We want our own standard-size RC servo for big model aircraft and for steering heavy model cars. Customers keep stripping or cooking the cheap ones. It has to give 29 kg cm at 6 V and turn at 400 degrees a second. It must also hold 5 kg on the arm's outermost link hole for as long as the manoeuvre lasts, and take a full stall there for a second without damage. Give the links at least 16 mm of reach on both sides of the shaft and 60 degrees of travel each way. Free play at the arm must stay under 1 degree, or control surfaces start to flutter.

It drops into the usual tray: opening 41 x 21.5 mm, screws on 48 x 10 mm. The rubber mounting grommets need 4.6 mm holes, open to the end by 3.4 mm, and leave 1 mm of rubber under the lugs. Stay within 32 mm below the lugs' underside and 20 mm above it, arm included, and under 85 g. People will swap arms, so the shaft needs the common 23-tooth spline, 5.9 mm across, with an M3 screw. Links fit 1.5 mm holes. Supply is 4.8 to 6 V from the receiver, with 1 to 2 ms pulses, through the keyed three-pole plug at 2.54 mm pitch. Expect rain, splashes and dust.

Plan on 20,000 a year and about 30 euros each to make, parts and labour together. We're a normal small-mechanisms firm: machining, gear cutting, grinding, press work, plastics and assembly in house or close by, and regular suppliers for castings, forgings, powder metal, profiles, rubber, heat treatment, plating and electronics.

---

**What 29 kg cm does inside a 21 mm case**

29 kg cm is 2.84 N m. I put the outermost link hole 18.2 mm from the shaft, so stall pulls 2,840 / 18.2 = 156 N there. The lasting 5 kg is 49 N, or 0.9 N m.

400 degrees a second is 66.7 rpm. A 17 mm coreless motor turning at 14,000 rpm under the train's drag needs 14,000 / 66.7 = 210:1. Behind lead and bridge it stalls at 18.1 mN m and 4.7 A. At 75% efficiency that gives 18.1 x 210 x 0.75 = 2,850 N mm, just enough. The lasting load takes a third of that, about 1.5 A, and leaves 1.5² x 6 / 4.7 = 2.9 W of heat.

**Fitting motor, train and shaft into one footprint**

The motor stands upright at one end and the output at the other, 20 mm apart.

| Choice | Taken | Alternative | Why it loses |
|---|---|---|---|
| Reduction | four spur stages | three spur stages | 5.94:1 each; the last wheel, 59 teeth at module 0.5, is about 30 mm across in a 21 mm case |
| Axles | gears share the motor's axis and one middle pin | a separate axle for each gear, in line | 9 + 9 + 9 + 11 = 38 mm between motor and output; the room is 37.9 mm long |
| Body | aluminium middle, nylon ends | all nylon | 2.9 W through a 1.9 mm nylon wall round the motor adds about 19 K |
| Body | as above | all aluminium | heavier, and the lugs, stops and bearing seat would all need machining |
| Position sensor | potentiometer | magnetic encoder | no wearing track, but a magnet and sensor chip to pay for |

**Four stages on three axes**

| Stage | Teeth | Module | Centres, mm | Wheel width, mm |
|---|---|---|---|---|
| 1 | 10:50 | 0.3 | 9 | 1.0 |
| 2 | 12:48 | 0.3 | 9 | 1.6 |
| 3 | 10:35 | 0.4 | 9 | 2.4 |
| 4 | 11:33 | 0.5 | 11 | 4.9 |

The first and third gears turn on the 1.99 mm middle pin. Stage 2 has twelve pinion teeth because ten would leave 0.24 mm of wall round that pin; twelve leave 0.5 mm.

The second gear sits above the motor pinion. A tower on the gear deck houses the pinion and carries the second gear's lower bush. The second wheel is shaped like a hat and clears the tower by 0.3 mm a side. Its pinion is cut on its own shaft, since a 2 mm bore would leave only 0.66 mm under the teeth. I estimate its root stress at 510 MPa at stall, against 600 allowed.

The first wheel is aluminium, to keep the fast end light. Acetal would be lighter, but the teeth see about 100 MPa at stall and it would yield.

**Holding the output shaft**

The last mesh pushes with 2,840 / 8.25 / cos 20° = 366 N. The bearings' mid-planes are 15.2 mm apart. In the worst direction the upper one carries 156 x 24.7 / 15.2 + 366 x 8.3 / 15.2, or about 455 N, at stall and 145 N at the lasting load. An R188 is rated at 442 N static. The lower 685 carries 265 N against 282 N.

Gear, stop lug and splined shaft are one piece. The lug meets two blocks in the top case 95 degrees either side of neutral. The potentiometer's 220 degrees cover those 190. Its split shaft springs into a flatted socket in the shaft's foot, so it drives without play and fits one way only.

**Free play**

Tooth backlash of 0.05, 0.05, 0.04 and 0.04 mm adds up to 0.43 degrees at the arm. With play on pin and journals I estimate 0.8. Honing the hardened bores could bring 0.6 at best, but the cost aim argues against it.

**Keeping water out and heat moving**

The motor sits in a bored aluminium pocket with 0.1 mm of heat paste round it. A 0.7 mm O-ring lies in each case seam, squeezed by 0.18 mm. Each passes inside the screws that cross its seam, so the screws need no seals. A third ring seals the shaft, and a rubber grommet seals the lead.

**The arm**

An aluminium hub takes the spline, and the nylon arm is moulded round its fluted flange. The flange is 8.2 mm across in an arm 10.2 mm wide, which leaves 1 mm of nylon each side.

**Pieces at 20,000 a year**

| Pieces | Material | Process | What it asks of the shape |
|---|---|---|---|
| Top case, bottom cover, gear deck | PA6-GF30 | injection moulded; bushes as inserts in case and deck | draft, thin even walls |
| Middle case | aluminium 6063-T6 | extruded, ends milled, bored, drilled, anodised | one constant section |
| First, second and third pinions; second and third wheels | steel 16MnCr5 | turned, hobbed, case-hardened; wheels broached | pinion teeth turned down to a stub for the wheel |
| First wheel | aluminium 7075-T6 | turned, hobbed, broached | plain disc |
| Motor pinion | brass C360 | turned, hobbed, broached | through hole with a flat |
| Output gear | steel 16MnCr5 | metal injection moulded, tapped, hardened, ground | cored from below, draft |
| Middle pin | steel 100Cr6 | headed, hardened, ground | two plain diameters |
| Four bushes | brass C360 | turned, reamed | flange to lock in the nylon |
| Arm hub | aluminium 7075-T6 | turned, milled, broached, anodised | chip room above the spline |
| Arm | PA6-GF30 | moulded round the hub | parted at its underside |
| Grommet | NBR | moulded | a slide for the lead |
| Label | PET | die-cut | flat |
| Board | FR4 | etched and placed | fits beside the motor |

Motor, bearings, potentiometer, screws, O-rings and plug are bought.

**Wires**

No cable crosses the moving joint. Two wires run from the board to the motor and three to the potentiometer, with slack so that the board can be lifted. After a second of stall the controller is to cut the drive back to 1.5 A; its circuit and software aren't in the model yet.

**Building it and opening it**

1. Press the lower bearing into the deck. Slide the first gear into the tower's window and press the middle pin up through it.
2. Screw the motor to the deck, drop in the output gear, then fit the potentiometer from below in plain view.
3. Lower the deck into the aluminium. Solder the inner wires, seat the board, and close the cover with two short screws.
4. Add the case seal and the second and third gears. Fit the top case with its bearing and shaft seal, then four long screws from below.
5. Set neutral and screw on the arm.

For service, the arm comes off first; the four long screws then free the top case and expose the gears. The two short ones keep the cover shut.

**Check against the brief**

- 29 kg cm at 6 V: to be tested. The calculated 2.85 N m leaves no margin if the train's efficiency falls below 75%.
- 400 degrees a second: to be tested. The calculation gives just 400 and rests on the estimated drag. If torque or speed falls short, the motor must be stronger; another ratio only trades one for the other.
- 5 kg lasting: to be tested for motor temperature. The upper bearing carries 145 N.
- One-second stall on the outermost hole: to be tested; the shaft must still turn smoothly afterwards. The upper bearing exceeds its static rating by 3% in the worst direction. That rating allows a dent of a ten-thousandth of the ball's diameter, 0.16 µm on a 1.6 mm ball. The dent grows with the square of the load, so it becomes 0.16 x (455 / 442)² = 0.17 µm, too little to harm a slowly swinging shaft. Stall on the innermost hole reaches about 820 N and overloads it badly; the middle one, at 560 N, still exceeds its rating by 27%. Both holes overload the lower bearing too, with about 405 and 305 N against 282. This stays open: the inner holes must go or both bearings must grow.
- Other parts at stall, to be tested: the middle pin bends at an estimated 1,220 MPa. The arm's side walls see about 60 MPa, and 100 at the flutes, against 110. The stop blocks see about 90 MPa. Warm nylon bears less than 110, so arm and blocks must be recalculated at running temperature.
- Reach and travel: met, 18.2 mm (16 needed) and 95 degrees to each stop (60 needed).
- Free play under 1 degree: to be tested; estimate 0.8 with the gear centres at nominal. Centres 0.055 mm wider would add 0.4 and miss the limit, so their tolerance must be worked out first.
- Tray: met at nominal size, 40.9 x 21 mm including the lead grommet. With 0.1 mm to spare in length, the servo goes in lead first, and the profile's tolerance has yet to be set to suit. The 0.8 mm blends under the lugs rely on the mounting rubber to clear the tray's edge.
- Height: met, 28.7 mm below the lugs' underside (limit 32) and 16.6 mm above (limit 20).
- Under 85 g: to be weighed. My piece-by-piece estimate with the arm is 75 g, which is also the specified mass and within the limit.
- Mounting holes (4.6 mm on 48 x 10, open by 3.4), spline (23 teeth, 5.9 mm), arm screw (M3), link holes (1.5 mm) and plug (keyed, three poles at 2.54 mm): met.
- Supply and pulses: not shown; the board's circuit must be drawn, then tried at 4.8 and 6 V.
- Rain, splashes and dust: to be tested.
- 30 euros: not costed, which must be done before release. The potentiometer, the extruded middle, the one-piece moulded output gear and the unhoned bores serve it.

design.py (build123d, millimetres) builds the pieces and their assembly, and ends with product, the parts list, where each made piece names the folder of its shop programs. Its other words: bodies: what moves as one, the first standing still; joins: how the copies of a body hold; joints: a tree, each at 0 in the pose drawn; stops: copies that meet at the end of a range; couples: gears, screws, belts and cables; cables: drawn only; order: each copy with the way it comes from, and how far; show: about six seconds of the product at work; stands: false if it is held, hung or bolted down; mounted: what a wall, door or bench holds; yearly: how many are made in a year; spec: the ratings, loads, sizes and flows of such a product; drives: what moves each axis; tools: tool points with their payload. Part 1 of 2:

FILE: design.py
"""Standard-size digital servo, 29 kg cm: a coreless motor, four spur stages and a potentiometer in a three-part case."""

from math import acos, cos, pi, radians, sin, tan
from typing import NamedTuple

from build123d import *


# Axes along the case; the arm stands crosswise at neutral
OUTPUT_X = 10
MIDDLE_X, MOTOR_X = -1, -10
POSE = 30
TRAVEL = 95  # from neutral to each stop

# Case: standard-size servo, for a tray opening of 41 x 21.5
CASE_L, CASE_W, CASE_H, CORNER_R = 40.5, 21, 38, 1.5
COVER_H, MIDDLE_H, SEAM_BREAK = 3, 20.7, 0.15
SEAM_Z = COVER_H + MIDDLE_H
DRAFT, LEAD_IN = 0.6, 0.3
WALL, SKIN, ROOM_R, BLEND_R = 1.3, 1.2, 1, 0.4
ROOM_L, ROOM_W = CASE_L - 2 * WALL, CASE_W - 2 * WALL
ROOM_CHAMFER, ROOM_CORNER_R, WAIST_R = 5.4, 2, 2  # the sealed room passes inside the screws
PILOT_PLAY = 0.02  # a side
SEAL_CORD, SEAL_DEPTH, SEAL_LAND = 0.7, 0.52, 0.45
SEAL_W = WALL - SEAL_LAND
PLASTIC_PRESS, METAL_PRESS, SERRATED_PRESS, LIGHT_PRESS, BEARING_PLAY = 0.045, 0.02, 0.04, 0.01, 0.006  # on the diameter

# Case screws, M2
SCREW_X, SCREW_Y, SHORT_SCREW_X = 18, 8.25, 3
CORNERS = [(i * SCREW_X, j * SCREW_Y) for i in (-1, 1) for j in (-1, 1)]
SIDES = [(SHORT_SCREW_X, j * SCREW_Y) for j in (-1, 1)]
SCREW_D, SCREW_HEAD_D, SCREW_HEAD_H = 2, 3.8, 1
SCREW_HOLE, SCREW_PILOT = 2.2, 1.7
SIDE_BOSS_R = SCREW_HOLE / 2 + WALL
LONG_SCREW_L, SHORT_SCREW_L = 30, 6

# Top case; heights from its rim
TOP_H = CASE_H - SEAM_Z
LUG_Z, LUG_T, LUG_SPAN, LUG_TIP_W, LUG_R, LUG_BLEND = 5, 2.6, 54, 20.2, 1.2, 0.8
LUG_TOP = LUG_Z + LUG_T
MOUNT_X, MOUNT_Y, MOUNT_D, MOUNT_SLOT = 48, 10, 4.6, 3.4  # standard servo mounting pattern, 48 x 10
RIB_T, RIB_TIP_X, RIB_TIP_H, RIB_ROOT_X, RIB_ROOT_H = 0.9, 26.6, 0.4, 19, 2.2
PLINTH_L, PLINTH_W, PLINTH_TOP, PLINTH_BLEND, BLEND_RUN_OUT = 40, 19.7, 9, 0.5, 0.02
HUMP_W, HUMP_DRAFT, EDGE_R, FINE_EDGE_R = 18.2, 3, 0.3, 0.2
NOSE_X, NOSE_TOP = -19.3, 10.5
RAMP_FOOT_X, RAMP_FOOT_Z, RAMP_TOP_X = -15.4, 10.9, -12.5
BARREL_R, BARREL_DRAFT = 10.1, 2
BOSS_R, BOSS_H, COLLAR_R, COLLAR_H = 6.7, 1.5, 5.8, 0.3
LABEL_X0, LABEL_X1, LABEL_W, LABEL_ARC_R, LABEL_R, LABEL_T = -11.9, 5.8, 16.2, 7.3, 0.6, 0.1
SKIRT_ROOM_H, PILOT_DEPTH, SHAFT_HOLE = 6.6, 8, 6.2
STOP_L, STOP_CORE_D, STOP_CORE_AT = 3.3, 1.3, (7.3, 3)
HOLD_RIB_R, HOLD_RIB_PITCH = 0.8, 13.5

# Middle case
MOTOR_WEB, WEB_END_X, PORT_R, BEAD_R, BEAD_Y, DIE_R = 1.2, -4.4, 2.8, 0.8, 5.6, 0.4
PORT_THREAD_L, PORT_DRILL_D, PORT_DRILL_L, PASSAGE_D = 5.2, 1.6, 6.2, 2.6
DECK_REBATE, BORE_STOCK = 2, 0.2

# Bottom cover
FOOT_H, MOTOR_PAD_X, HEAD_ROOM_R, GUARD_T, COVER_EDGE_R = 1, -1.9, 2.1, 0.8, 0.4
FLOOR_T, LIP_T, LIP_H, LIP_END_X = 0.9, 0.8, 0.6, -4

# Board, and the wires' holes in it
BOARD_T, BOARD_X0, BOARD_PLAY, BOARD_R = 1, -1.2, 0.1, 0.5
BOARD_Z = COVER_H + LIP_H
BOARD_REBATE = LIP_H + BOARD_T
LEAD_PADS = [(15.9, 1.3), (13.9, 0), (15.9, -1.3)]  # ground, plus, signal
MOTOR_PADS = [(6.3, 5.3), (6.3, -5.3)]
SENSOR_PADS = [(12.8, 7.4), (14, 6.2), (15.2, 5)]  # 3.3 V, wiper, ground

# Lead, grommet and plug
LEAD_D, LEAD_PITCH, MOTOR_WIRE_D, SENSOR_WIRE_D = 1.25, 1.3, 1, 0.7
LEAD_Z = BOARD_Z + BOARD_T + LEAD_PITCH / 2
NOTCH_W, NOTCH_H, GROMMET_SQUEEZE, CORE_HOLE_D, CORE_SLIT = 5, 4, 0.6, 1.1, 0.5
FLANGE_T, FLANGE_LAP, BOOT_L, BOOT_TAPER = 1, 0.8, 0.4, 30  # the boot passes the tray's opening
BEND_R, LOOP_R, LOOP_X, LOOP_Y = 5.2, 8, 9, 46
SENSOR_BEND_R, MOTOR_BEND_R, RISER_X, RISER_Y = 2.2, 3, -1.5, 6.7  # slack loops of the inner wires
MOTOR_LOOP_ANGLES = 20, -32, 12  # headings from the tab, and in and out round the port
PLUG_X, PLUG_Y = 11.5, 15.4
PLUG_L, PLUG_W, PLUG_H, PLUG_PITCH = 14, 7.9, 2.7, 2.54  # three-pole servo plug


class Gear(NamedTuple):
    module: float
    teeth: int
    shift: float
    backlash: float = 0.02
    pressure: float = 20

    @property
    def tip_d(self):
        return self.module * (self.teeth + 2 + 2 * self.shift)

    @property
    def root_d(self):
        return self.module * (self.teeth - 2.5 + 2 * self.shift)


# Gear train, 210:1. Backlash is 0.05, 0.05, 0.04 and 0.04, which lets the centres close by 0.055: 0.43 degrees at the output, 0.8 with the play of pin and journals
MOTOR_PINION, FIRST_WHEEL = Gear(0.3, 10, 0.4, 0.01), Gear(0.3, 50, -0.4, 0.04)
FIRST_PINION, SECOND_WHEEL = Gear(0.3, 12, 0.3, 0.01), Gear(0.3, 48, -0.3, 0.04)
SECOND_PINION, THIRD_WHEEL = Gear(0.4, 10, 0.4, 0.01), Gear(0.4, 35, -0.4, 0.03)
THIRD_PINION, OUTPUT_WHEEL = Gear(0.5, 11, 0.35, 0.01), Gear(0.5, 33, -0.35, 0.03)
SPLINE, SPLINE_D = Gear(0.25, 23, 0.35, 0.1, 30), 5.9
SPLINE_PLAY = 0.008  # the hub's anodising takes it up, to a push fit
END_PLAY, THRUST_PLAY, GEAR_GAP, WHEEL_GAP = 0.05, 0.1, 0.2, 0.3
DECK_T, DECK_RIM_T, DECK_RIM_H = 1.5, 1.2, 1.2  # the rim's height is over the seam
DECK_Z = SEAM_Z - DECK_REBATE
FIRST_W, SECOND_W, THIRD_W, OUTPUT_W = 1, 1.6, 2.4, 4.9
FIRST_Z = DECK_Z + DECK_T + GEAR_GAP
SECOND_Z = FIRST_Z + FIRST_W + WHEEL_GAP
OUTPUT_Z = SECOND_Z + SECOND_W
THIRD_PINION_Z = OUTPUT_Z + WHEEL_GAP
THIRD_Z = OUTPUT_Z + OUTPUT_W + WHEEL_GAP
THIRD_STUB_L = THIRD_W + THRUST_PLAY
TRAIN_TOP = THIRD_Z + THIRD_STUB_L
HAT_D, HAT_H, HAT_ROOM_D, HAT_ROOM_H = 9.4, 5.6, 7.2, 3.6
SECOND_PINION_Z, SECOND_STUB_L = SECOND_Z + HAT_ROOM_H, HAT_H - HAT_ROOM_H
FIRST_PINION_L, SECOND_PINION_L, THIRD_PINION_L = THIRD_PINION_Z - END_PLAY - FIRST_Z, TRAIN_TOP - SECOND_PINION_Z, TRAIN_TOP - THIRD_PINION_Z
MOTOR_PINION_L = 2.4
FIRST_STUB_D, SECOND_STUB_D, THIRD_STUB_D = 3.9, 4.4, 5.9  # pinion teeth turned down to carry the wheel
TOOTH_BREAK, FIRST_LEAD_IN = 0.1, 0.2

# Middle pin, the second pinion's journals, and their bushes
BORE_D, PIN_D, PIN_FOOT_D, JOURNAL_D, PIN_END = 2, 1.99, 2.015, 1.98, 0.1  # the pin's foot is pressed into its bush
FIRST_BORE_D, THIRD_BORE_D = 2.02, 2.01  # the pinions' running bores; the third is the closer, for its play counts at the output
THIRD_EASED_D = 2.05  # the third pinion's bore under its stub
BUSH_D, BUSH_FLANGE_D, BUSH_FLANGE_L, BUSH_BOSS_D = 3.8, 4.5, 0.6, 6.6
LOWER_BUSH_Z, TOWER_BUSH_Z, UPPER_BUSH_Z = FIRST_Z - END_PLAY, SECOND_PINION_Z - THRUST_PLAY, TRAIN_TOP + THRUST_PLAY  # their thrust faces
BUSH_L, TOP_BUSH_L = LOWER_BUSH_Z - DECK_Z, 3
MIDDLE_PIN_L, PIN_FOOT_L, LOWER_JOURNAL_L, UPPER_JOURNAL_L = 15.3, 1.4, 1.6, 2.9
STOP_LUG_R, STOP_LUG_W, STOP_PAD_TEETH = 8.3, 2.4, 4

# Output shaft and its bearings: bore, outside, width. Both inner rings are slip fits.
# At stall with the link on the outer hole the upper one carries 455 N at most (static rating 442), the lower 265 N (282).
UPPER_BEARING, LOWER_BEARING, RACE_T = (6.35, 12.7, 3.175), (5, 11, 5), 0.5  # R188, open, and 685ZZ
UPPER_BEARING_Z, LOWER_BEARING_Z = TRAIN_TOP + GEAR_GAP, DECK_Z + DECK_T - THRUST_PLAY - LOWER_BEARING[2]
UPPER_JOURNAL_D, LOWER_JOURNAL_D = UPPER_BEARING[0] - BEARING_PLAY, LOWER_BEARING[0] - BEARING_PLAY
UPPER_BEARING_TOP = UPPER_BEARING_Z + UPPER_BEARING[2]
SHAFT_FLOAT = 0.15  # over the lower bearing
FOOT_Z, STUB_Z = LOWER_BEARING_Z + SHAFT_FLOAT, LOWER_BEARING_Z + LOWER_BEARING[2] + SHAFT_FLOAT
SHOULDER_D, STUB_D, ROOT_R, RELIEF_H = 7, 6, 0.5, 0.2
CORING_R, CORING_W, CORING_H, CORING_ARC = 4.9, 2.4, 3.5, 260
FOOT_CORE_D, FOOT_CORE_L, TOP_CORE_D, TOP_CORE_L = 1.4, 4.5, 2.3, 12.5
SHAFT_SEAL_D, SHAFT_SEAL_CORD, SHAFT_SEAL_SEAT_D, SHAFT_SEAL_SEAT_H, JOURNAL_TAPER_L = 6, 0.7, 7.15, 1.4, 0.5
SPLINE_Z, SHAFT_TOP = 39.9, 43
ARM_THREAD_D, ARM_THREAD_L, ARM_DRILL_D, ARM_DRILL_L = 3, 6.5, 2.5, 7.6
SOCKET_H, SOCKET_SQUEEZE = 2.8, 0.04  # across the flat of the potentiometer's split 3 mm shaft

# Arm, hub and screw
ARM_L, ARM_W, ARM_T, ARM_TOP, ARM_EDGE_R = 43.2, 10.2, 2.8, 45.3, 0.3
ARM_HOLES, ARM_HOLE_D = (7.4, 12.8, 18.2), 1.5
ARM_Z = ARM_TOP - ARM_T
HUB_D, HUB_Z, HUB_RING_D = 10, 40, 7
HUB_H, HUB_BODY_H, HUB_SOCKET_H = ARM_TOP - HUB_Z, ARM_Z - HUB_Z, SHAFT_TOP - HUB_Z
HUB_FLANGE_D, HUB_FLANGE_H, HUB_GROOVE_D, HUB_GROOVE_Z, HUB_GROOVE_H = 8.2, 2.3, 7, 3.7, 0.4  # the groove lies above the spline's socket
FLUTES, FLUTE_D, FLUTE_R, FLUTE_Z = 18, 1, 4.05, 2.7  # half round, so that their square flanks don't spread the arm's narrow sides
HUB_HOLE, HUB_LEAD_IN, CHIP_ROOM_D, CHIP_ROOM_H = 3.2, 0.4, 6, 0.5
ARM_SCREW_HEAD_D, ARM_SCREW_L = 6, 8

# Motor, potentiometer and the deck's features for them
MOTOR_D, MOTOR_L, MOTOR_CAP_D, MOTOR_CAP_H = 17, 18.5, 11, 2
MOTOR_SHAFT_D, MOTOR_FLAT = 1.5, 0.2
MOTOR_PINION_PILOT = MOTOR_SHAFT_D - 2 * MOTOR_FLAT
MOTOR_PILOT_D, MOTOR_PILOT_H, MOTOR_TAB_X, TAB_H = 4.5, 0.8, 4.5, 1.2
MOTOR_PILOT_PRESS = 0.02  # the pilot's seat is open toward the first wheel, so it locates only if it is snug
MOTOR_PLAY = 0.2  # in its pocket, filled with heat paste; the deck alone locates it
MOTOR_PINION_Z = DECK_Z + MOTOR_PILOT_H + GEAR_GAP
MOTOR_SCREW_D, MOTOR_SCREW_L, MOTOR_SCREW_HOLE, MOTOR_SCREW_Y = 1.6, 4, 1.8, 5.5
MOTOR_SCREW_HEAD_D, MOTOR_SCREW_HEAD_H = 2.8, 0.5  # low, for the second wheel runs over them
CUP_D, CUP_T, CUP_L, AIR_GAP, MOTOR_FRONT_T = 15, 1, 13.5, 0.25, 3.5  # the motor's winding
POT_W, POT_H, POT_EAR_T, POT_EAR_W, POT_PILOT_D, POT_PILOT_H = 10, 4.5, 0.8, 3.6, 4.4, 0.8
POT_SHAFT_D, POT_SHAFT_FLAT, POT_SHAFT_SLIT = 3, 0.5, 0.5
POT_FLOAT = 0.3  # it centres on the output shaft before its screws are tightened
POT_SCREW_D, POT_SCREW_L, POT_SCREW_PILOT, POT_SCREW_Y, POT_TAB_PITCH = 1.7, 5, 1.3, 7.2, 2.5
POT_Z, POT_TAB_X = LOWER_BEARING_Z - SKIN, 1 - POT_W / 2
MOTOR_SCREWS = [(MOTOR_X, j * MOTOR_SCREW_Y) for j in (-1, 1)]
POT_SCREWS = [(OUTPUT_X, j * POT_SCREW_Y) for j in (-1, 1)]
TOWER_D, WINDOW_X, WINDOW_W, POT_BOSS_D = 6.6, 1.05, 7.6, 3.4
PINION_ROOM_H = TOWER_BUSH_Z - BUSH_L - SKIN - DECK_Z

BASE = (Align.CENTER, Align.CENTER, Align.MIN)


def level(z):
    return Plane.XY.offset(z)


def polar(r, angle):
    return r * cos(angle), r * sin(angle)


def turned(*profile):
    """A solid of revolution about Z, from its half section as (diameter, z)."""
    with BuildPart() as solid:
        with BuildSketch(Plane.XZ):
            Polygon(*[(d / 2, z) for d, z in profile], align=None)
        revolve(axis=Axis.Z)
    return solid.part


def mouth(d, z, way, size=LEAD_IN):
    """The lead-in of a hole that starts at z and runs up (1) or down (-1)."""
    return turned((0, z), (d + 2 * size, z), (d, z + way * size), (0, z + way * size))


def pocket(outline, depth, taper=0):
    """The room of a moulded pocket, from its outline up (or down, if depth is negative), blended at its floor."""
    with BuildPart() as room:
        extrude(outline, amount=depth, taper=taper)
        fillet(room.edges().group_by(Axis.Z)[-1 if depth > 0 else 0], BLEND_R)
    return room.part


def half_tooth(gear, r):
    """Half the angle that an involute tooth covers at radius r."""
    pressure = radians(gear.pressure)
    base = gear.module * gear.teeth / 2 * cos(pressure)
    roll = acos(base / max(r, base))
    at_pitch = (pi / 2 + 2 * gear.shift * tan(pressure) - gear.backlash / gear.module) / gear.teeth
    return at_pitch + tan(pressure) - pressure - tan(roll) + roll


def toothed(gear, tip_d=None, root_d=None):
    """The outline of a spur gear with a tooth on +X. The roots are round, or lie on root_d where that is given."""
    tip, root = (tip_d or gear.tip_d) / 2, (root_d or gear.root_d) / 2
    rounding = 0.05 if gear is SPLINE else 0.5 if gear.teeth > 30 else 0.25
    foot = root if root_d else root + rounding * gear.module
    radii = [foot + (tip - foot) * k / 4 for k in range(5)]
    pitch = 2 * pi / gear.teeth
    with BuildSketch() as outline:
        with BuildLine():
            for at in (k * pitch for k in range(gear.teeth)):
                rising, falling = ([polar(r, at + side * half_tooth(gear, r)) for r in radii] for side in (-1, 1))
                Spline(rising)
                ThreePointArc(rising[-1], polar(tip, at), falling[-1])
                Spline(falling[::-1])
                ThreePointArc(falling[0], polar(root, at + pitch / 2), polar(foot, at + pitch - half_tooth(gear, foot)))
        make_face()
    return outline.sketch


def socket_sizes(gear, tip_d, play):
    """Teeth, outside and pilot diameter of the broached hole that takes a gear's teeth; a negative play is a press fit."""
    return gear._replace(backlash=gear.backlash - play), tip_d + play, round((gear.root_d + 0.6 * gear.module) * 10) / 10


FIRST_SOCKET = socket_sizes(FIRST_PINION, FIRST_STUB_D, -SERRATED_PRESS)
SECOND_SOCKET = socket_sizes(SECOND_PINION, SECOND_STUB_D, -SERRATED_PRESS)
THIRD_SOCKET = socket_sizes(THIRD_PINION, THIRD_STUB_D, -METAL_PRESS)
HUB_SOCKET = socket_sizes(SPLINE, SPLINE_D, SPLINE_PLAY)


def room_outline(inset=0):
    """The sealed room, with its corners cut off inside the four long screws."""
    with BuildSketch() as outline:
        Rectangle(ROOM_L, ROOM_W)
        chamfer(outline.vertices(), ROOM_CHAMFER)
        fillet(outline.vertices(), ROOM_CORNER_R)
        if inset:
            offset(amount=-inset)
    return outline.sketch


def waisted_outline(inset=0, boss_r=SIDE_BOSS_R):
    """The same room at the cover, where it also passes inside the two short screws."""
    with BuildSketch() as outline:
        add(room_outline())
        with Locations(*SIDES):
            Circle(boss_r, mode=Mode.SUBTRACT)
        fillet([v for v in outline.vertices() if is_corner(outline, v)], WAIST_R)
        if inset:
            offset(amount=-inset)
    return outline.sketch


def is_corner(sketch, vertex):
    ways = [e % t for e in sketch.edges() for t in (0, 1) if (e @ t - Vector(vertex)).length < 1e-5]
    return len(ways) == 2 and abs(ways[0].dot(ways[1])) < 0.99


def screw_notches(d, places):
    """Round-ended notches that open from the screws toward the nearest sides."""
    with BuildSketch() as notches:
        for x, y in places:
            reach_x, reach_y = d * x / SCREW_X * (abs(x) == SCREW_X), d * y / SCREW_Y
            with Locations((x + reach_x / 2, y + reach_y / 2)):
                if reach_x:
                    RectangleRounded(2 * d, 2 * d, d / 2)
                else:
                    SlotOverall(2 * d, d, rotation=90)
    return notches.sketch


def label_outline(margin=0):
    with BuildSketch() as outline:
        with Locations((LABEL_X0 - margin, 0)):
            Rectangle(LABEL_X1 - LABEL_X0 + 2 * margin, LABEL_W + 2 * margin, align=(Align.MIN, Align.CENTER))
        with Locations((OUTPUT_X, 0)):
            Circle(LABEL_ARC_R - margin, mode=Mode.SUBTRACT)
        fillet(outline.vertices(), LABEL_R)
    return outline.sketch


def top_skin():
    """The outside of the top case, solid."""
    with BuildPart() as hump:
        with BuildSketch(level(PLINTH_TOP)):
            with Locations((NOSE_X, 0)):
                Rectangle(OUTPUT_X - NOSE_X, HUMP_W, align=(Align.MIN, Align.CENTER))
        extrude(amount=TOP_H - PLINTH_TOP, taper=HUMP_DRAFT)
        with BuildSketch(Plane.XZ):
            Polygon((NOSE_X, NOSE_TOP), (RAMP_FOOT_X, RAMP_FOOT_Z), (RAMP_TOP_X, TOP_H), (NOSE_X, TOP_H), align=None)
        extrude(amount=CASE_W / 2, both=True, mode=Mode.SUBTRACT)
        fillet([e for e in hump.edges() if e.center().Z > PLINTH_TOP + EDGE_R and e.center().X < OUTPUT_X - 1], EDGE_R)
    with BuildPart() as barrel:
        with BuildSketch(Plane.XZ) as section:
            lean, boss_top = tan(radians(BARREL_DRAFT)), TOP_H + BOSS_H
            Polygon((0, LUG_TOP), (BARREL_R, LUG_TOP), (BARREL_R - lean * (TOP_H - LUG_TOP), TOP_H), (BOSS_R, TOP_H), (BOSS_R - lean * BOSS_H, boss_top),
                    (COLLAR_R, boss_top), (COLLAR_R - COLLAR_H / 2, boss_top + COLLAR_H), (0, boss_top + COLLAR_H), align=None)
            roof, boss = section.vertices().group_by(Axis.Y)[1:3]
            fillet([*roof, boss.sort_by(Axis.X)[-1]], EDGE_R)
        revolve(axis=Axis.Z)
    with BuildPart() as plinth:
        with BuildSketch(level(LUG_TOP)):
            RectangleRounded(PLINTH_L, PLINTH_W, EDGE_R)
        extrude(amount=PLINTH_TOP - LUG_TOP, taper=DRAFT)
        fillet(plinth.edges().group_by(Axis.Z)[-1], FINE_EDGE_R)
        span = PLINTH_L + 2 * (PLINTH_BLEND - BLEND_RUN_OUT)
        with BuildSketch(Plane.XZ):
            with Locations((0, LUG_TOP)):
                Rectangle(span, PLINTH_BLEND, align=(Align.CENTER, Align.MIN))
            with Locations((-span / 2, LUG_TOP + PLINTH_BLEND), (span / 2, LUG_TOP + PLINTH_BLEND)):
                Circle(PLINTH_BLEND, mode=Mode.SUBTRACT)
        extrude(amount=PLINTH_W / 2 - EDGE_R, both=True)
    with BuildPart() as skin:
        with BuildSketch(level(LUG_Z)):
            RectangleRounded(CASE_L, CASE_W, CORNER_R)
        extrude(amount=-LUG_Z, taper=DRAFT)
        span = CASE_L + 2 * (LUG_BLEND - BLEND_RUN_OUT)
        with BuildSketch(Plane.XZ):
            with Locations((0, LUG_Z)):
                Rectangle(span, LUG_BLEND, align=(Align.CENTER, Align.MAX))
            with Locations((-span / 2, LUG_Z - LUG_BLEND), (span / 2, LUG_Z - LUG_BLEND)):
                Circle(LUG_BLEND, mode=Mode.SUBTRACT)
        extrude(amount=CASE_W / 2 - CORNER_R, both=True)
        with BuildSketch(level(LUG_Z)) as lugs:
            side = [(-LUG_SPAN / 2, -LUG_TIP_W / 2), (-CASE_L / 2, -CASE_W / 2), (CASE_L / 2, -CASE_W / 2), (LUG_SPAN / 2, -LUG_TIP_W / 2)]
            Polygon(*side, *[(-x, -y) for x, y in side], align=None)
            fillet(lugs.vertices().group_by(Axis.X)[0] + lugs.vertices().group_by(Axis.X)[-1], LUG_R)
        extrude(amount=LUG_T, taper=DRAFT)
        fillet(skin.edges().group_by(Axis.Z)[-1], FINE_EDGE_R)
        with BuildSketch(level(LUG_Z)):
            with GridLocations(MOUNT_X, MOUNT_Y, 2, 2):
                Circle(MOUNT_D / 2)
            with GridLocations(LUG_SPAN, MOUNT_Y, 2, 2):
                Rectangle(LUG_SPAN - MOUNT_X, MOUNT_SLOT)
        extrude(amount=LUG_T, mode=Mode.SUBTRACT)
        add([plinth.part, hump.part])
        with Locations((OUTPUT_X, 0)):
            add(barrel.part)
        with BuildSketch(Plane.XZ):
            Polygon((-RIB_TIP_X, LUG_TOP), (-RIB_ROOT_X, LUG_TOP), (-RIB_ROOT_X, LUG_TOP + RIB_ROOT_H), (-RIB_TIP_X, LUG_TOP + RIB_TIP_H), align=None)
            mirror(about=Plane.YZ)  # the rib of the far lug
        extrude(amount=RIB_T / 2, both=True)
        with BuildSketch(level(TOP_H)):
            add(label_outline(LABEL_T))
        extrude(amount=-LABEL_T, mode=Mode.SUBTRACT)
    return skin.part


def top_room():
    """The gear room of the top case, round its bosses and ribs."""
    ceiling, seats = TOP_H - SKIN, UPPER_BEARING_Z - SEAM_Z
    with BuildPart() as hump:
        with BuildSketch(level(SKIRT_ROOM_H)):
            with Locations((NOSE_X + SKIN, 0)):
                RectangleRounded(OUTPUT_X - NOSE_X - SKIN, HUMP_W - 2 * SKIN, ROOM_R, align=(Align.MIN, Align.CENTER))
        extrude(amount=ceiling - SKIRT_ROOM_H, taper=BARREL_DRAFT)
        with BuildSketch(Plane.XZ):
            Polygon((NOSE_X, NOSE_TOP - SKIN), (RAMP_FOOT_X + SKIN / 2, RAMP_FOOT_Z - SKIN), (RAMP_TOP_X + SKIN / 2, ceiling), (NOSE_X, ceiling), align=None)
        extrude(amount=CASE_W / 2, both=True, mode=Mode.SUBTRACT)
        fillet([e for e in hump.edges() if e.center().Z > ceiling - BLEND_R / 2 and abs(e.center().Y) > HUMP_W / 4 and e.center().X < OUTPUT_X - ROOM_R], BLEND_R)
    with BuildSketch(level(SKIRT_ROOM_H)) as plinth:
        RectangleRounded(PLINTH_L - 2 * SKIN, PLINTH_W - 2 * SKIN, ROOM_R)
    with BuildSketch(level(SKIRT_ROOM_H)) as barrel:
        with Locations((OUTPUT_X, 0)):
            Circle(BARREL_R - SKIN)
    upper = [pocket(plinth.sketch, PLINTH_TOP - SKIN - SKIRT_ROOM_H, DRAFT), hump.part]
    barrel_room, outline = pocket(barrel.sketch, ceiling - SKIRT_ROOM_H, BARREL_DRAFT), room_outline()
    with BuildPart() as room:
        Box(CASE_L, CASE_W, SKIRT_ROOM_H, align=BASE)
        add(upper)
        extrude(outline, amount=TOP_H, dir=(0, 0, 1), taper=DRAFT, mode=Mode.INTERSECT)
        add(barrel_room)
        # Ribs that bear on the deck's rim
        with BuildSketch(level(DECK_RIM_H)):
            with GridLocations(HOLD_RIB_PITCH, ROOM_W, 3, 2):
                Circle(HOLD_RIB_R)
        extrude(amount=ceiling - DECK_RIM_H, taper=-DRAFT, mode=Mode.SUBTRACT)
        # Collars round the bearing and the bushes, tied across the last mesh
        with BuildSketch(level(seats)):
            with Locations((OUTPUT_X, 0)):
                Circle(UPPER_BEARING[1] / 2 + SKIN)
            with Locations((MIDDLE_X, 0), (MOTOR_X, 0)):
                Circle(BUSH_BOSS_D / 2)
            with Locations((MIDDLE_X, 0)):
                Rectangle(OUTPUT_X - MIDDLE_X, BUSH_BOSS_D / 2, align=(Align.MIN, Align.CENTER))
        extrude(amount=ceiling - seats, taper=-BARREL_DRAFT, mode=Mode.SUBTRACT)
    return room.part


def shaft_passage():
    """Bearing seat, seal seat and shaft hole of the top case."""
    seat_d, z0 = UPPER_BEARING[1] - PLASTIC_PRESS, UPPER_BEARING_Z - SEAM_Z
    z1, top = UPPER_BEARING_TOP - SEAM_Z, TOP_H + BOSS_H + COLLAR_H
    free_d = UPPER_BEARING[1] - 3 * RACE_T
    return turned((0, z0), (seat_d + 2 * LEAD_IN, z0), (seat_d, z0 + LEAD_IN), (seat_d, z1), (free_d, z1), (free_d - 2 * RELIEF_H, z1 + RELIEF_H),
                  (SHAFT_SEAL_SEAT_D + 2 * LEAD_IN, z1 + RELIEF_H), (SHAFT_SEAL_SEAT_D, z1 + RELIEF_H + LEAD_IN), (SHAFT_SEAL_SEAT_D, z1 + SHAFT_SEAL_SEAT_H),
                  (SHAFT_HOLE, z1 + SHAFT_SEAL_SEAT_H), (SHAFT_HOLE, top), (0, top))


def end_stops():
    """Two cored blocks that the output gear's lug meets flat; the upper bearing passes between them."""
    foot = OUTPUT_Z + OUTPUT_W + GEAR_GAP - SEAM_Z
    with BuildPart() as stops:
        with BuildSketch(level(foot)):
            for way in (-1, 1):
                with Locations(Location((OUTPUT_X, 0), way * TRAVEL)):
                    with Locations((0, way * (STOP_LUG_W + STOP_L) / 2)):
                        Rectangle(BARREL_R, STOP_L, align=(Align.MIN, Align.CENTER))
                    with Locations((STOP_CORE_AT[0], way * STOP_CORE_AT[1])):
                        Circle(STOP_CORE_D / 2, mode=Mode.SUBTRACT)
            with Locations((OUTPUT_X, 0)):
                Circle(UPPER_BEARING[1] / 2 + END_PLAY, mode=Mode.SUBTRACT)
                Circle(BARREL_R - SKIN / 2, mode=Mode.INTERSECT)
            with Locations((MIDDLE_X, 0)):
                Circle(THIRD_WHEEL.tip_d / 2 + WHEEL_GAP, mode=Mode.SUBTRACT)
        extrude(amount=TOP_H - SKIN / 2 - foot)
    return stops.part


TOP_BUSHES = [Location((x, 0, UPPER_BUSH_Z - SEAM_Z)) for x in (MIDDLE_X, MOTOR_X)]
DECK_BUSHES = [Location((x, 0, z - DECK_Z), (180, 0, 0)) for x, z in ((MIDDLE_X, LOWER_BUSH_Z), (MOTOR_X, TOWER_BUSH_Z))]


def bush_outside(length):
    """From the thrust face up; the flange locks it in the plastic."""
    step = length - BUSH_FLANGE_L
    return turned((0, 0), (BUSH_D, 0), (BUSH_D, step), (BUSH_FLANGE_D, step), (BUSH_FLANGE_D, length), (0, length))


def moulded_round(body, bushes, length):
    room = bush_outside(length)
    with BuildPart() as piece:
        add(body)
        with Locations(*bushes):
            add(room, mode=Mode.SUBTRACT)
    return piece.part


def top_body():
    skin, room, stops, rebate = top_skin(), top_room(), end_stops(), room_outline(-SEAL_W)
    with BuildPart() as case:
        add(skin)
        add(room, mode=Mode.SUBTRACT)
        # The seal's rebate; the deck's rim is its inner wall
        extrude(rebate, amount=SEAL_DEPTH, dir=(0, 0, 1), mode=Mode.SUBTRACT)
        with Locations((OUTPUT_X, 0)):
            add(shaft_passage(), mode=Mode.SUBTRACT)
        add(stops)
        with Locations(*CORNERS):
            add(turned((0, 0), (SCREW_HOLE, 0), (SCREW_HOLE, SKIN), (SCREW_PILOT, SKIN + LEAD_IN), (SCREW_PILOT - 0.1, PILOT_DEPTH), (0, PILOT_DEPTH)), mode=Mode.SUBTRACT)
    return case.part


def make_top_case():
    return moulded_round(top_body(), TOP_BUSHES, TOP_BUSH_L)


def middle_section():
    """The extruded section: a motor pocket, and a room for the electronics whose two ports and two beads carry deck and board."""
    with BuildSketch() as voids:
        add(waisted_outline(boss_r=PORT_R))
        with Locations((MOTOR_X, 0)):
            Circle(MOTOR_D / 2 + MOTOR_WEB, mode=Mode.SUBTRACT)
        with Locations((WEB_END_X, 0)):
            Rectangle(CASE_L, CASE_W, align=(Align.MAX, Align.CENTER), mode=Mode.SUBTRACT)
        with GridLocations(ROOM_L + ROOM_W - 2 * (ROOM_CHAMFER + BEAD_Y), 2 * BEAD_Y, 2, 2):
            Circle(BEAD_R, mode=Mode.SUBTRACT)
        fillet([v for v in voids.vertices() if is_corner(voids, v)], DIE_R)
    with BuildSketch() as section:
        RectangleRounded(CASE_L, CASE_W, CORNER_R)
        add(voids.sketch, mode=Mode.SUBTRACT)
        with Locations((MOTOR_X, 0)):
            Circle((MOTOR_D + MOTOR_PLAY) / 2 - BORE_STOCK, mode=Mode.SUBTRACT)
    return section.sketch


def make_middle_case():
    section, board_rebate, deck_rebate = middle_section(), waisted_outline(), room_outline()
    with BuildPart() as case:
        extrude(section, amount=MIDDLE_H, dir=(0, 0, 1))
        chamfer([e for end in case.faces().filter_by(Plane.XY) for e in end.outer_wire().edges()], SEAM_BREAK)
        with Locations((MOTOR_X, 0)):
            Cylinder((MOTOR_D + MOTOR_PLAY) / 2, MIDDLE_H, align=BASE, mode=Mode.SUBTRACT)
        extrude(board_rebate, amount=BOARD_REBATE, dir=(0, 0, 1), mode=Mode.SUBTRACT)
        with BuildSketch(level(MIDDLE_H)):
            add(deck_rebate)
        extrude(amount=-DECK_REBATE, mode=Mode.SUBTRACT)
        with Locations((CASE_L / 2, 0)):
            Box(4 * WALL, NOTCH_W, NOTCH_H, align=BASE, mode=Mode.SUBTRACT)
        with Locations(*CORNERS):
            Cylinder(PASSAGE_D / 2, MIDDLE_H, align=BASE, mode=Mode.SUBTRACT)
        with Locations(*SIDES):
            Cylinder(SCREW_D / 2, PORT_THREAD_L, align=BASE, mode=Mode.SUBTRACT)
            Cylinder(PORT_DRILL_D / 2, PORT_DRILL_L, align=BASE, mode=Mode.SUBTRACT)
    return case.part


def cover_lip():
    """The unbroken inner wall of the seal's groove. It rises to centre the cover and carry the board, except under the motor and the grommet."""
    with BuildPart() as lip:
        with BuildSketch(level(COVER_H - SEAL_DEPTH)):
            add(waisted_outline(PILOT_PLAY))
        extrude(amount=SEAL_DEPTH + LIP_H)
        chamfer(lip.edges().group_by(Axis.Z)[-1], LEAD_IN)
        with BuildSketch(level(COVER_H)):
            with Locations((LIP_END_X, 0)):
                Rectangle(CASE_L, CASE_W, align=(Align.MAX, Align.CENTER))
            with Locations((CASE_L / 2, 0)):
                Rectangle(4 * WALL, NOTCH_W + 2 * (FLANGE_LAP + GEAR_GAP))
        extrude(amount=LIP_H, mode=Mode.SUBTRACT)
    return lip.part


def make_bottom_cover():
    """The screws lie outside the seal, so their heads bear on a full seat."""
    screws, floor = CORNERS + SIDES, FOOT_H + FLOOR_T
    head_rooms, lip = screw_notches(2 * HEAD_ROOM_R, screws), cover_lip()
    with BuildSketch(level(floor + COVER_H)) as tray:
        add(waisted_outline(PILOT_PLAY + LIP_T))
    with BuildSketch(level(floor + BLEND_R)) as well:
        add(room_outline(PILOT_PLAY + LIP_T))
        with Locations((MOTOR_PAD_X - FLOOR_T, 0)):
            Rectangle(CASE_L, CASE_W, align=(Align.MIN, Align.CENTER), mode=Mode.SUBTRACT)
        fillet([v for v in well.vertices() if is_corner(well, v)], 2 * BLEND_R)
    rooms = [pocket(tray.sketch, -COVER_H), pocket(well.sketch, -FOOT_H - BLEND_R)]
    with BuildPart() as cover:
        with BuildSketch(level(COVER_H)):
            RectangleRounded(CASE_L, CASE_W, CORNER_R)
        extrude(amount=-COVER_H, taper=DRAFT)
        fillet(cover.edges().group_by(Axis.Z)[0], COVER_EDGE_R)
        # The underside stands back, but for the motor's pad and a guard round each screw head
        with BuildSketch():
            with Locations((MOTOR_PAD_X, 0)):
                Rectangle(CASE_L, 2 * CASE_W, align=(Align.MIN, Align.CENTER))
            add(screw_notches(2 * (HEAD_ROOM_R + GUARD_T), screws), mode=Mode.SUBTRACT)
            add(head_rooms)
        extrude(amount=FOOT_H, mode=Mode.SUBTRACT)
        with BuildSketch(level(COVER_H)):
            add(waisted_outline(-SEAL_W))
        extrude(amount=-SEAL_DEPTH, mode=Mode.SUBTRACT)
        add(lip)
        add(rooms, mode=Mode.SUBTRACT)
        with Locations(*screws):
            Cylinder(SCREW_HOLE / 2, COVER_H, align=BASE, mode=Mode.SUBTRACT)
    return cover.part


def tower_window():
    """Where the first wheel reaches the motor pinion; it is open below, for the core of the mould."""
    with BuildPart() as window:
        with BuildSketch() as outline:
            with Locations((MOTOR_X + WINDOW_X, 0)):
                Rectangle(WINDOW_W / 2 - WINDOW_X, WINDOW_W, align=(Align.MIN, Align.CENTER))
            chamfer(outline.vertices().group_by(Axis.X)[-1], WINDOW_W / 4)
        extrude(amount=PINION_ROOM_H, taper=DRAFT)
    return window.part


def deck_bores():
    """The motor pinion's room, the lower bearing's seat and the potentiometer's pilot hole, each about its own axis."""
    pilot_d = MOTOR_PILOT_D - MOTOR_PILOT_PRESS
    pinion = turned((0, 0), (pilot_d + LEAD_IN, 0), (pilot_d, LEAD_IN / 2), (pilot_d, MOTOR_PILOT_H), (pilot_d - WHEEL_GAP, PINION_ROOM_H), (0, PINION_ROOM_H))
    seat_d, free_d, floor = LOWER_BEARING[1] - PLASTIC_PRESS, LOWER_BEARING[1] - 4 * RACE_T, LOWER_BEARING_Z - DECK_Z
    seat = turned((0, floor - RELIEF_H), (free_d, floor - RELIEF_H), (free_d, floor), (seat_d, floor), (seat_d, DECK_T - LEAD_IN), (seat_d + 2 * LEAD_IN, DECK_T), (0, DECK_T))
    hole_d, face = POT_PILOT_D + POT_FLOAT, POT_Z - DECK_Z
    pot = turned((0, face), (hole_d + LEAD_IN, face), (hole_d, face + LEAD_IN / 2), (hole_d, floor - RELIEF_H), (0, floor - RELIEF_H))
    return pinion, seat, pot


def deck_body():
    cup_r = LOWER_BEARING[1] / 2 + SKIN
    pinion_room, bearing_seat, pot_hole = deck_bores()
    window, outline, height = tower_window(), room_outline(PILOT_PLAY), DECK_REBATE + DECK_RIM_H
    with BuildSketch(level(height)) as inside:
        add(room_outline(PILOT_PLAY + DECK_RIM_T))
    tray = pocket(inside.sketch, DECK_T - height)
    with BuildPart() as deck:
        # A tray: its unbroken rim centres the top case and carries the seal
        extrude(outline, amount=height, dir=(0, 0, 1))
        chamfer(deck.edges().filter_by(Plane.XY), LEAD_IN)
        add(tray, mode=Mode.SUBTRACT)
        with BuildSketch(level(DECK_T)):
            with Locations((MOTOR_X, 0)):
                Circle(TOWER_D / 2)
        extrude(amount=TOWER_BUSH_Z - THRUST_PLAY - DECK_Z - DECK_T, taper=2 * DRAFT)
        fillet([e for e in deck.edges().filter_by(GeomType.CIRCLE).filter_by_position(Axis.Z, DECK_T, DECK_T) if e.is_closed], BLEND_R)
        # The lower bearing's cup, with the potentiometer's bosses
        with BuildSketch():
            with Locations((OUTPUT_X, 0)):
                Circle(cup_r)
                SlotCenterToCenter(2 * POT_SCREW_Y, POT_BOSS_D, rotation=90)
        extrude(amount=POT_Z - DECK_Z, taper=DRAFT)
        add(window, mode=Mode.SUBTRACT)
        with Locations((MOTOR_X, 0)):
            add(pinion_room, mode=Mode.SUBTRACT)
        with Locations((OUTPUT_X, 0)):
            add([bearing_seat, pot_hole], mode=Mode.SUBTRACT)
        with Locations(*MOTOR_SCREWS):
            Cylinder(MOTOR_SCREW_HOLE / 2, DECK_T, align=BASE, mode=Mode.SUBTRACT)
        with Locations(*POT_SCREWS):
            Cylinder(POT_SCREW_PILOT / 2, 2 * POT_SCREW_L, mode=Mode.SUBTRACT)
    return deck.part


def make_gear_deck():
    return moulded_round(deck_body(), DECK_BUSHES, BUSH_L)


def pinion_teeth(gear, length, stub_d, stub_l, lead_in):
    """Toothed from end to end; from z = 0 the teeth are turned down to a stub that carries the wheel."""
    outline = toothed(gear)
    with BuildPart() as piece:
        extrude(outline, amount=length, dir=(0, 0, 1))
        add(turned((stub_d - 2 * lead_in, 0), (2 * stub_d, 0), (2 * stub_d, stub_l), (stub_d, stub_l), (stub_d, lead_in)), mode=Mode.SUBTRACT)
    return piece.part


def bored_pinion(gear, length, stub_d, stub_l, lead_in, bore):
    teeth = pinion_teeth(gear, length, stub_d, stub_l, lead_in)
    with BuildPart() as piece:
        add(teeth)
        Cylinder(bore / 2, length, align=BASE, mode=Mode.SUBTRACT)
        add([mouth(bore, 0, 1, lead_in), mouth(bore, length, -1, lead_in)], mode=Mode.SUBTRACT)
    return piece.part


def flatted(d, flat, press=0):
    """The section of a shaft with one flat, on +X; its hole is smaller by press."""
    with BuildSketch() as section:
        Circle((d - press) / 2)
        with Locations(((d - press) / 2 - flat, 0)):
            Rectangle(d, d, align=(Align.MIN, Align.CENTER), mode=Mode.SUBTRACT)
    return section.sketch


def make_motor_pinion():
    lead_in, hole = MOTOR_FLAT + TOOTH_BREAK, flatted(MOTOR_SHAFT_D, MOTOR_FLAT, LIGHT_PRESS)
    with BuildPart() as piece:
        extrude(toothed(MOTOR_PINION), amount=MOTOR_PINION_L, dir=(0, 0, 1))
        extrude(hole, amount=MOTOR_PINION_L, dir=(0, 0, 1), mode=Mode.SUBTRACT)
        add([mouth(MOTOR_PINION_PILOT, 0, 1, lead_in), mouth(MOTOR_PINION_PILOT, MOTOR_PINION_L, -1, lead_in)], mode=Mode.SUBTRACT)
    return piece.part


def make_first_pinion():
    return bored_pinion(FIRST_PINION, FIRST_PINION_L, FIRST_STUB_D, FIRST_W, FIRST_LEAD_IN, FIRST_BORE_D)


def make_second_pinion():
    """Cut on its own shaft, since a bore would leave too thin a rim under ten teeth."""
    teeth = pinion_teeth(SECOND_PINION, SECOND_PINION_L, SECOND_STUB_D, SECOND_STUB_L, LEAD_IN)
    with BuildPart() as piece:
        with Locations((0, 0, -LOWER_JOURNAL_L)):
            Cylinder(JOURNAL_D / 2, LOWER_JOURNAL_L + SECOND_PINION_L + UPPER_JOURNAL_L, align=BASE)
        chamfer(piece.edges().filter_by(GeomType.CIRCLE), LEAD_IN)
        add(teeth)
    return piece.part


def make_third_pinion():
    """It runs on its hardened length; the bore is eased under the soft stub, which closes when the wheel is pressed on."""
    pinion = bored_pinion(THIRD_PINION, THIRD_PINION_L, THIRD_STUB_D, THIRD_STUB_L, LEAD_IN, THIRD_BORE_D)
    with BuildPart() as piece:
        add(pinion)
        Cylinder(THIRD_EASED_D / 2, THIRD_STUB_L, align=BASE, mode=Mode.SUBTRACT)
    return piece.part


def make_first_wheel():
    """The light half of the hybrid gear: aluminium, pressed onto the stub of its steel pinion."""
    with BuildPart() as wheel:
        extrude(toothed(FIRST_WHEEL), amount=FIRST_W, dir=(0, 0, 1))
        extrude(toothed(*FIRST_SOCKET), amount=FIRST_W, dir=(0, 0, 1), mode=Mode.SUBTRACT)
        add(mouth(FIRST_SOCKET[2], FIRST_W, -1), mode=Mode.SUBTRACT)
    return wheel.part


def make_second_wheel():
    """Shaped like a hat, which covers the deck's tower."""
    with BuildPart() as wheel:
        extrude(toothed(SECOND_WHEEL), amount=SECOND_W, dir=(0, 0, 1))
        add(turned((0, SECOND_W), (HAT_D, SECOND_W), (HAT_D, HAT_H - LEAD_IN), (HAT_D - 2 * LEAD_IN, HAT_H), (0, HAT_H)))
        Cylinder(HAT_ROOM_D / 2, HAT_ROOM_H, align=BASE, mode=Mode.SUBTRACT)
        extrude(toothed(*SECOND_SOCKET), amount=HAT_H, dir=(0, 0, 1), mode=Mode.SUBTRACT)
        add([mouth(HAT_ROOM_D, 0, 1), mouth(SECOND_SOCKET[2], HAT_H, -1)], mode=Mode.SUBTRACT)
    return wheel.part


def make_third_wheel():
    with BuildPart() as wheel:
        extrude(toothed(THIRD_WHEEL), amount=THIRD_W, dir=(0, 0, 1))
        extrude(toothed(*THIRD_SOCKET), amount=THIRD_W, dir=(0, 0, 1), mode=Mode.SUBTRACT)
        add(mouth(THIRD_SOCKET[2], 0, 1), mode=Mode.SUBTRACT)
    return wheel.part


def pot_socket():
    """The room for the potentiometer's shaft, with a lead-in all round."""
    section = flatted(POT_SHAFT_D, POT_SHAFT_FLAT + SOCKET_SQUEEZE)
    with BuildPart() as plate:
        Cylinder(POT_SHAFT_D, SOCKET_H, align=BASE)
        extrude(section, amount=SOCKET_H, dir=(0, 0, 1), mode=Mode.SUBTRACT)
        chamfer(plate.faces().sort_by(Axis.Z)[0].inner_wires()[0].edges(), LEAD_IN)
    with BuildPart() as room:
        Cylinder(POT_SHAFT_D, SOCKET_H, align=BASE)
        add(plate.part, mode=Mode.SUBTRACT)
    return room.part


def output_body(stock=0):
    """Gear, stop lug and splined shaft in one, cored from below, with the potentiometer's socket in its foot. stock: left on the journals and the seal's land."""
    foot, stub, shoulder, journal_top, spline_z, top = (z - OUTPUT_Z for z in (FOOT_Z, STUB_Z, UPPER_BEARING_Z, UPPER_BEARING_TOP, SPLINE_Z, SHAFT_TOP))
    upper_r, lower_r, seal_r = (d / 2 + stock for d in (UPPER_JOURNAL_D, LOWER_JOURNAL_D, SHAFT_SEAL_D))
    fillet_r, pad = SHOULDER_D / 2 + 2 * ROOT_R, pi * STOP_PAD_TEETH / OUTPUT_WHEEL.teeth
    wheel, spline, socket = toothed(OUTPUT_WHEEL), toothed(SPLINE, SPLINE_D), pot_socket()
    with BuildSketch() as coring:
        SlotArc(CenterArc((0, 0), CORING_R, 180 - CORING_ARC / 2, CORING_ARC), CORING_W)
    with BuildPart() as gear:
        with BuildSketch():
            add(wheel)
            with BuildSketch():  # the gaps under the stop lug, which never mesh, are filled
                Circle(OUTPUT_WHEEL.tip_d / 2 - TOOTH_BREAK)
                Polygon((0, 0), polar(OUTPUT_WHEEL.tip_d, -pad), polar(OUTPUT_WHEEL.tip_d, pad), align=None, mode=Mode.INTERSECT)
        extrude(amount=OUTPUT_W)
        with BuildSketch(Plane.XZ) as shaft:
            Polygon((0, foot), (lower_r - LEAD_IN, foot), (lower_r, foot + LEAD_IN), (lower_r, stub), (STUB_D / 2, stub), (STUB_D / 2 + END_PLAY, 0), (fillet_r, 0),
                    (fillet_r, OUTPUT_W), (SHOULDER_D / 2 + END_PLAY, OUTPUT_W), (SHOULDER_D / 2, shoulder), (upper_r, shoulder), (upper_r, journal_top),
                    (seal_r, journal_top + JOURNAL_TAPER_L), (seal_r, spline_z - LEAD_IN), (SPLINE.root_d / 2 - END_PLAY, spline_z), (0, spline_z), align=None)
            fillet([shaft.vertices().filter_by_position(Axis.Y, z, z).sort_by(Axis.X)[0] for z in (0, OUTPUT_W)], ROOT_R)
        revolve(axis=Axis.Z)
        with BuildSketch(level(OUTPUT_W)):
            RectangleRounded(STOP_LUG_R, STOP_LUG_W, FINE_EDGE_R, align=(Align.MIN, Align.CENTER))
        extrude(amount=TRAIN_TOP - OUTPUT_Z - OUTPUT_W)
        add(pocket(coring.sketch, CORING_H, 2 * DRAFT), mode=Mode.SUBTRACT)
        with BuildSketch(level(spline_z - LEAD_IN)):
            add(spline)
        extrude(amount=top - spline_z + LEAD_IN)
        add(turned((SPLINE.root_d - LEAD_IN, top), (SHOULDER_D, top), (SHOULDER_D, top - (SHOULDER_D - SPLINE.root_d + LEAD_IN) / 2)), mode=Mode.SUBTRACT)
        with Locations((0, 0, foot)):
            add(socket, mode=Mode.SUBTRACT)
        with BuildSketch(level(foot + SOCKET_H)):
            Circle(FOOT_CORE_D / 2)
        extrude(amount=FOOT_CORE_L, taper=DRAFT, mode=Mode.SUBTRACT)
        with BuildSketch(level(top)):
            Circle(TOP_CORE_D / 2)
        extrude(amount=-TOP_CORE_L, taper=DRAFT, mode=Mode.SUBTRACT)
    return gear.part


def make_output_gear():
    body, top = output_body(), SHAFT_TOP - OUTPUT_Z
    with BuildPart() as gear:
        add(body)
        add(turned((0, top), (ARM_THREAD_D, top), (ARM_THREAD_D, top - ARM_THREAD_L), (ARM_DRILL_D, top - ARM_THREAD_L), (ARM_DRILL_D, top - ARM_DRILL_L),
                   (0, top - ARM_DRILL_L - ARM_DRILL_D / 2 / tan(radians(59)))), mode=Mode.SUBTRACT)
    return gear.part


def make_middle_pin():
    """It is pushed up through its bush and the first gear, and its foot is pressed in flush."""
    with BuildPart() as piece:
        add(turned((0, 0), (PIN_FOOT_D - 2 * PIN_END, 0), (PIN_FOOT_D, PIN_END), (PIN_FOOT_D, PIN_FOOT_L), (PIN_D, PIN_FOOT_L + PIN_END),
                   (PIN_D, MIDDLE_PIN_L - LEAD_IN), (PIN_D - 2 * LEAD_IN, MIDDLE_PIN_L), (0, MIDDLE_PIN_L)))
    return piece.part


def bush(length):
    with BuildPart() as piece:
        add(bush_outside(length))
        Cylinder(BORE_D / 2, length, align=BASE, mode=Mode.SUBTRACT)
        add([mouth(BORE_D, 0, 1), mouth(BORE_D, length, -1, TOOTH_BREAK)], mode=Mode.SUBTRACT)
    return piece.part

def make_pin_bush():
    return bush(BUSH_L)


def make_top_bush():
    return bush(TOP_BUSH_L)


def hub_outside():
    """The hub without its bore: a round body, then a fluted and grooved flange that the arm is moulded round."""
    groove_top, flange_top = HUB_GROOVE_Z + HUB_GROOVE_H, HUB_BODY_H + HUB_FLANGE_H
    with BuildPart() as hub:
        add(turned((0, 0), (HUB_D - 2 * TOOTH_BREAK, 0), (HUB_D, TOOTH_BREAK), (HUB_D, HUB_BODY_H), (HUB_FLANGE_D, HUB_BODY_H), (HUB_FLANGE_D, HUB_GROOVE_Z),
                   (HUB_GROOVE_D, HUB_GROOVE_Z), (HUB_GROOVE_D, groove_top), (HUB_FLANGE_D, groove_top), (HUB_FLANGE_D, flange_top), (HUB_RING_D, flange_top), (HUB_RING_D, HUB_H), (0, HUB_H)))
        with BuildSketch(level(FLUTE_Z)):
            with PolarLocations(FLUTE_R, FLUTES):
                Circle(FLUTE_D / 2)
        extrude(amount=HUB_H - FLUTE_Z, mode=Mode.SUBTRACT)
    return hub.part


def make_arm_hub():
    sink = (ARM_SCREW_HEAD_D - HUB_HOLE) / 2
    with BuildPart() as hub:
        add(hub_outside())
        extrude(toothed(*HUB_SOCKET), amount=HUB_SOCKET_H, dir=(0, 0, 1), mode=Mode.SUBTRACT)
        with Locations((0, 0, HUB_SOCKET_H - CHIP_ROOM_H)):
            Cylinder(CHIP_ROOM_D / 2, CHIP_ROOM_H, align=BASE, mode=Mode.SUBTRACT)
        Cylinder(HUB_HOLE / 2, HUB_H, align=BASE, mode=Mode.SUBTRACT)
        add([mouth(HUB_HOLE, HUB_H, -1, sink), mouth(HUB_SOCKET[2], 0, 1, HUB_LEAD_IN)], mode=Mode.SUBTRACT)
    return hub.part


def arm_plate():
    with BuildPart() as arm:
        with BuildSketch():
            SlotOverall(ARM_L, ARM_W, rotation=90)
        extrude(amount=ARM_T, taper=DRAFT)
        fillet(arm.edges().group_by(Axis.Z)[-1], ARM_EDGE_R)
        with Locations(*[(0, way * r) for r in ARM_HOLES for way in (-1, 1)]):
            Cylinder(ARM_HOLE_D / 2, ARM_T, align=BASE, mode=Mode.SUBTRACT)
    return arm.part


def make_arm():
    plate, hub = arm_plate(), hub_outside()
    with BuildPart() as arm:
        add(plate)
        with Locations((0, 0, -HUB_BODY_H)):
            add(hub, mode=Mode.SUBTRACT)
    return arm.part


def core_holes():
    """One passage for the flat lead, scalloped to its three cores, which it seals and grips."""
    with BuildPart() as holes:
        with BuildSketch(Plane.YZ):
            with Locations((0, LEAD_Z - COVER_H)):
                Rectangle(2 * LEAD_PITCH, CORE_SLIT)
                with GridLocations(LEAD_PITCH, 0, 3, 1):
                    Circle(CORE_HOLE_D / 2)
        extrude(amount=2 * (WALL + FLANGE_T), both=True)
    return holes.part


def make_grommet():
    """Origin in the outer face of the end wall, at the seam; the neck is squeezed in its notch, and the flange lies between wall and board."""
    lean, holes = BOOT_L * tan(radians(BOOT_TAPER)), core_holes()
    with BuildPart() as grommet:
        with Locations((-WALL, 0)):
            Box(WALL - SEAM_BREAK, NOTCH_W + GROMMET_SQUEEZE, NOTCH_H + GROMMET_SQUEEZE, align=(Align.MIN, Align.CENTER, Align.MIN))
            Box(FLANGE_T, NOTCH_W + 2 * FLANGE_LAP, NOTCH_H + FLANGE_LAP, align=(Align.MAX, Align.CENTER, Align.MIN))
        with BuildSketch(Plane.YZ.offset(-SEAM_BREAK)):
            Rectangle(NOTCH_W, NOTCH_H, align=(Align.CENTER, Align.MIN))
        with BuildSketch(Plane.YZ.offset(BOOT_L)):
            with Locations((0, lean)):
                Rectangle(NOTCH_W - 2 * lean, NOTCH_H - 2 * lean, align=(Align.CENTER, Align.MIN))
        loft()
        add(holes, mode=Mode.SUBTRACT)
    return grommet.part


def board_outline():
    """It follows the rebate and ends at the grommet's flange; toward the motor, whose wires rise beside it, it is as narrow as the waist."""
    with BuildSketch() as outline:
        add(waisted_outline(BOARD_PLAY))
        with Locations((SHORT_SCREW_X, 0)):
            Rectangle(CASE_L, CASE_W, align=(Align.MAX, Align.CENTER), mode=Mode.SUBTRACT)
            Rectangle(SHORT_SCREW_X - BOARD_X0, 2 * (SCREW_Y - SIDE_BOSS_R - BOARD_PLAY), align=(Align.MAX, Align.CENTER))
        with Locations((ROOM_L / 2, 0)):
            Rectangle(2 * (FLANGE_T + GEAR_GAP), CASE_W, mode=Mode.SUBTRACT)
        fillet([v for v in outline.vertices() if is_corner(outline, v)], BOARD_R)
    return outline.sketch


def make_board():
    with BuildPart() as board:
        extrude(board_outline(), amount=BOARD_T, dir=(0, 0, 1))
    return board.part


def make_label():
    with BuildPart() as label:
        extrude(label_outline(), amount=LABEL_T, dir=(0, 0, 1))
    return label.part


# Bought parts


def make_motor_can():
    """Origin in the mounting face. The brush cap is open, so that the shaft can be backed up for pressing; can, magnet and cap are one solid."""
    floor, rear = -MOTOR_FRONT_T - CUP_L - 2 * AIR_GAP, -MOTOR_L - MOTOR_CAP_H
    with BuildPart() as can:
        add(turned((MOTOR_SHAFT_D + END_PLAY, rear), (MOTOR_CAP_D, rear), (MOTOR_CAP_D, -MOTOR_L), (MOTOR_D - 2 * LEAD_IN, -MOTOR_L), (MOTOR_D, LEAD_IN - MOTOR_L),
                   (MOTOR_D, -LEAD_IN), (MOTOR_D - 2 * LEAD_IN, 0), (MOTOR_PILOT_D, 0), (MOTOR_PILOT_D, MOTOR_PILOT_H), (MOTOR_SHAFT_D + END_PLAY, MOTOR_PILOT_H)))
        gap_d, magnet_d, magnet_end = CUP_D + 2 * AIR_GAP, CUP_D - 2 * (CUP_T + AIR_GAP), floor + CUP_T + 2 * AIR_GAP
        add(turned((0, floor), (gap_d, floor), (gap_d, -MOTOR_FRONT_T), (magnet_d, -MOTOR_FRONT_T), (magnet_d, magnet_end), (0, magnet_end)), mode=Mode.SUBTRACT)
        with Locations(*[(0, y, -MOTOR_SCREW_L + 1) for _, y in MOTOR_SCREWS]):
            Cylinder(MOTOR_SCREW_D / 2, MOTOR_SCREW_L - 1, align=BASE, mode=Mode.SUBTRACT)
        with Locations(*[(MOTOR_TAB_X, y, -MOTOR_L - TAB_H) for _, y in MOTOR_PADS]):
            Box(0.3, 1.4, TAB_H, align=BASE)
    return can.part


def make_motor_rotor():
    """Shaft and self-supporting winding cup."""
    flat_z, rim = MOTOR_PINION_Z - DECK_Z, -MOTOR_FRONT_T - AIR_GAP
    with BuildPart() as rotor:
        with BuildSketch(level(flat_z)):
            Circle(MOTOR_SHAFT_D / 2)
        extrude(amount=END_PLAY - MOTOR_L - MOTOR_CAP_H - flat_z)
        with BuildSketch(level(flat_z)):
            add(flatted(MOTOR_SHAFT_D, MOTOR_FLAT))
        extrude(amount=MOTOR_PINION_L)
        chamfer(rotor.edges().group_by(Axis.Z)[-1], PIN_END)
        add(turned((0, rim - CUP_L), (CUP_D, rim - CUP_L), (CUP_D, rim), (CUP_D - 2 * CUP_T, rim), (CUP_D - 2 * CUP_T, rim - CUP_L + CUP_T), (0, rim - CUP_L + CUP_T)))
    return rotor.part


def make_pot_body():
    """Origin in the mounting face."""
    with BuildPart() as pot:
        with BuildSketch():
            RectangleRounded(POT_W, POT_W, ROOM_R)
        extrude(amount=-POT_H)
        with BuildSketch():
            SlotCenterToCenter(2 * POT_SCREW_Y, POT_EAR_W, rotation=90)
            with Locations(*[(0, y) for _, y in POT_SCREWS]):
                Circle((POT_SCREW_D + POT_FLOAT) / 2, mode=Mode.SUBTRACT)
        extrude(amount=-POT_EAR_T)
        Cylinder(POT_PILOT_D / 2, POT_PILOT_H, align=BASE)
        with Locations((0, 0, 1 - POT_H)):
            Cylinder((POT_SHAFT_D + END_PLAY) / 2, 2 * POT_H, align=BASE, mode=Mode.SUBTRACT)
        with Locations(*[(POT_TAB_X, k * POT_TAB_PITCH, -POT_H - TAB_H) for k in (-1, 0, 1)]):
            Box(0.3, 1, TAB_H, align=BASE)
    return pot.part


def make_pot_shaft():
    """Split acetal: its two prongs spring against the socket with about 20 N and drive without play. The one flat lets it in one way only."""
    neck = FOOT_Z - WHEEL_GAP - POT_Z
    with BuildPart() as shaft:
        with BuildSketch(level(neck)):
            Circle(POT_SHAFT_D / 2)
        extrude(amount=1 + END_PLAY - POT_H - neck)
        with BuildSketch(level(neck)):
            add(flatted(POT_SHAFT_D, POT_SHAFT_FLAT))
        extrude(amount=SOCKET_H)
        chamfer(shaft.edges().group_by(Axis.Z)[-1], LEAD_IN)
        with Locations((-POT_SHAFT_FLAT / 2, 0, neck)):
            Box(POT_SHAFT_SLIT, POT_SHAFT_D, SOCKET_H, align=BASE, mode=Mode.SUBTRACT)
    return shaft.part
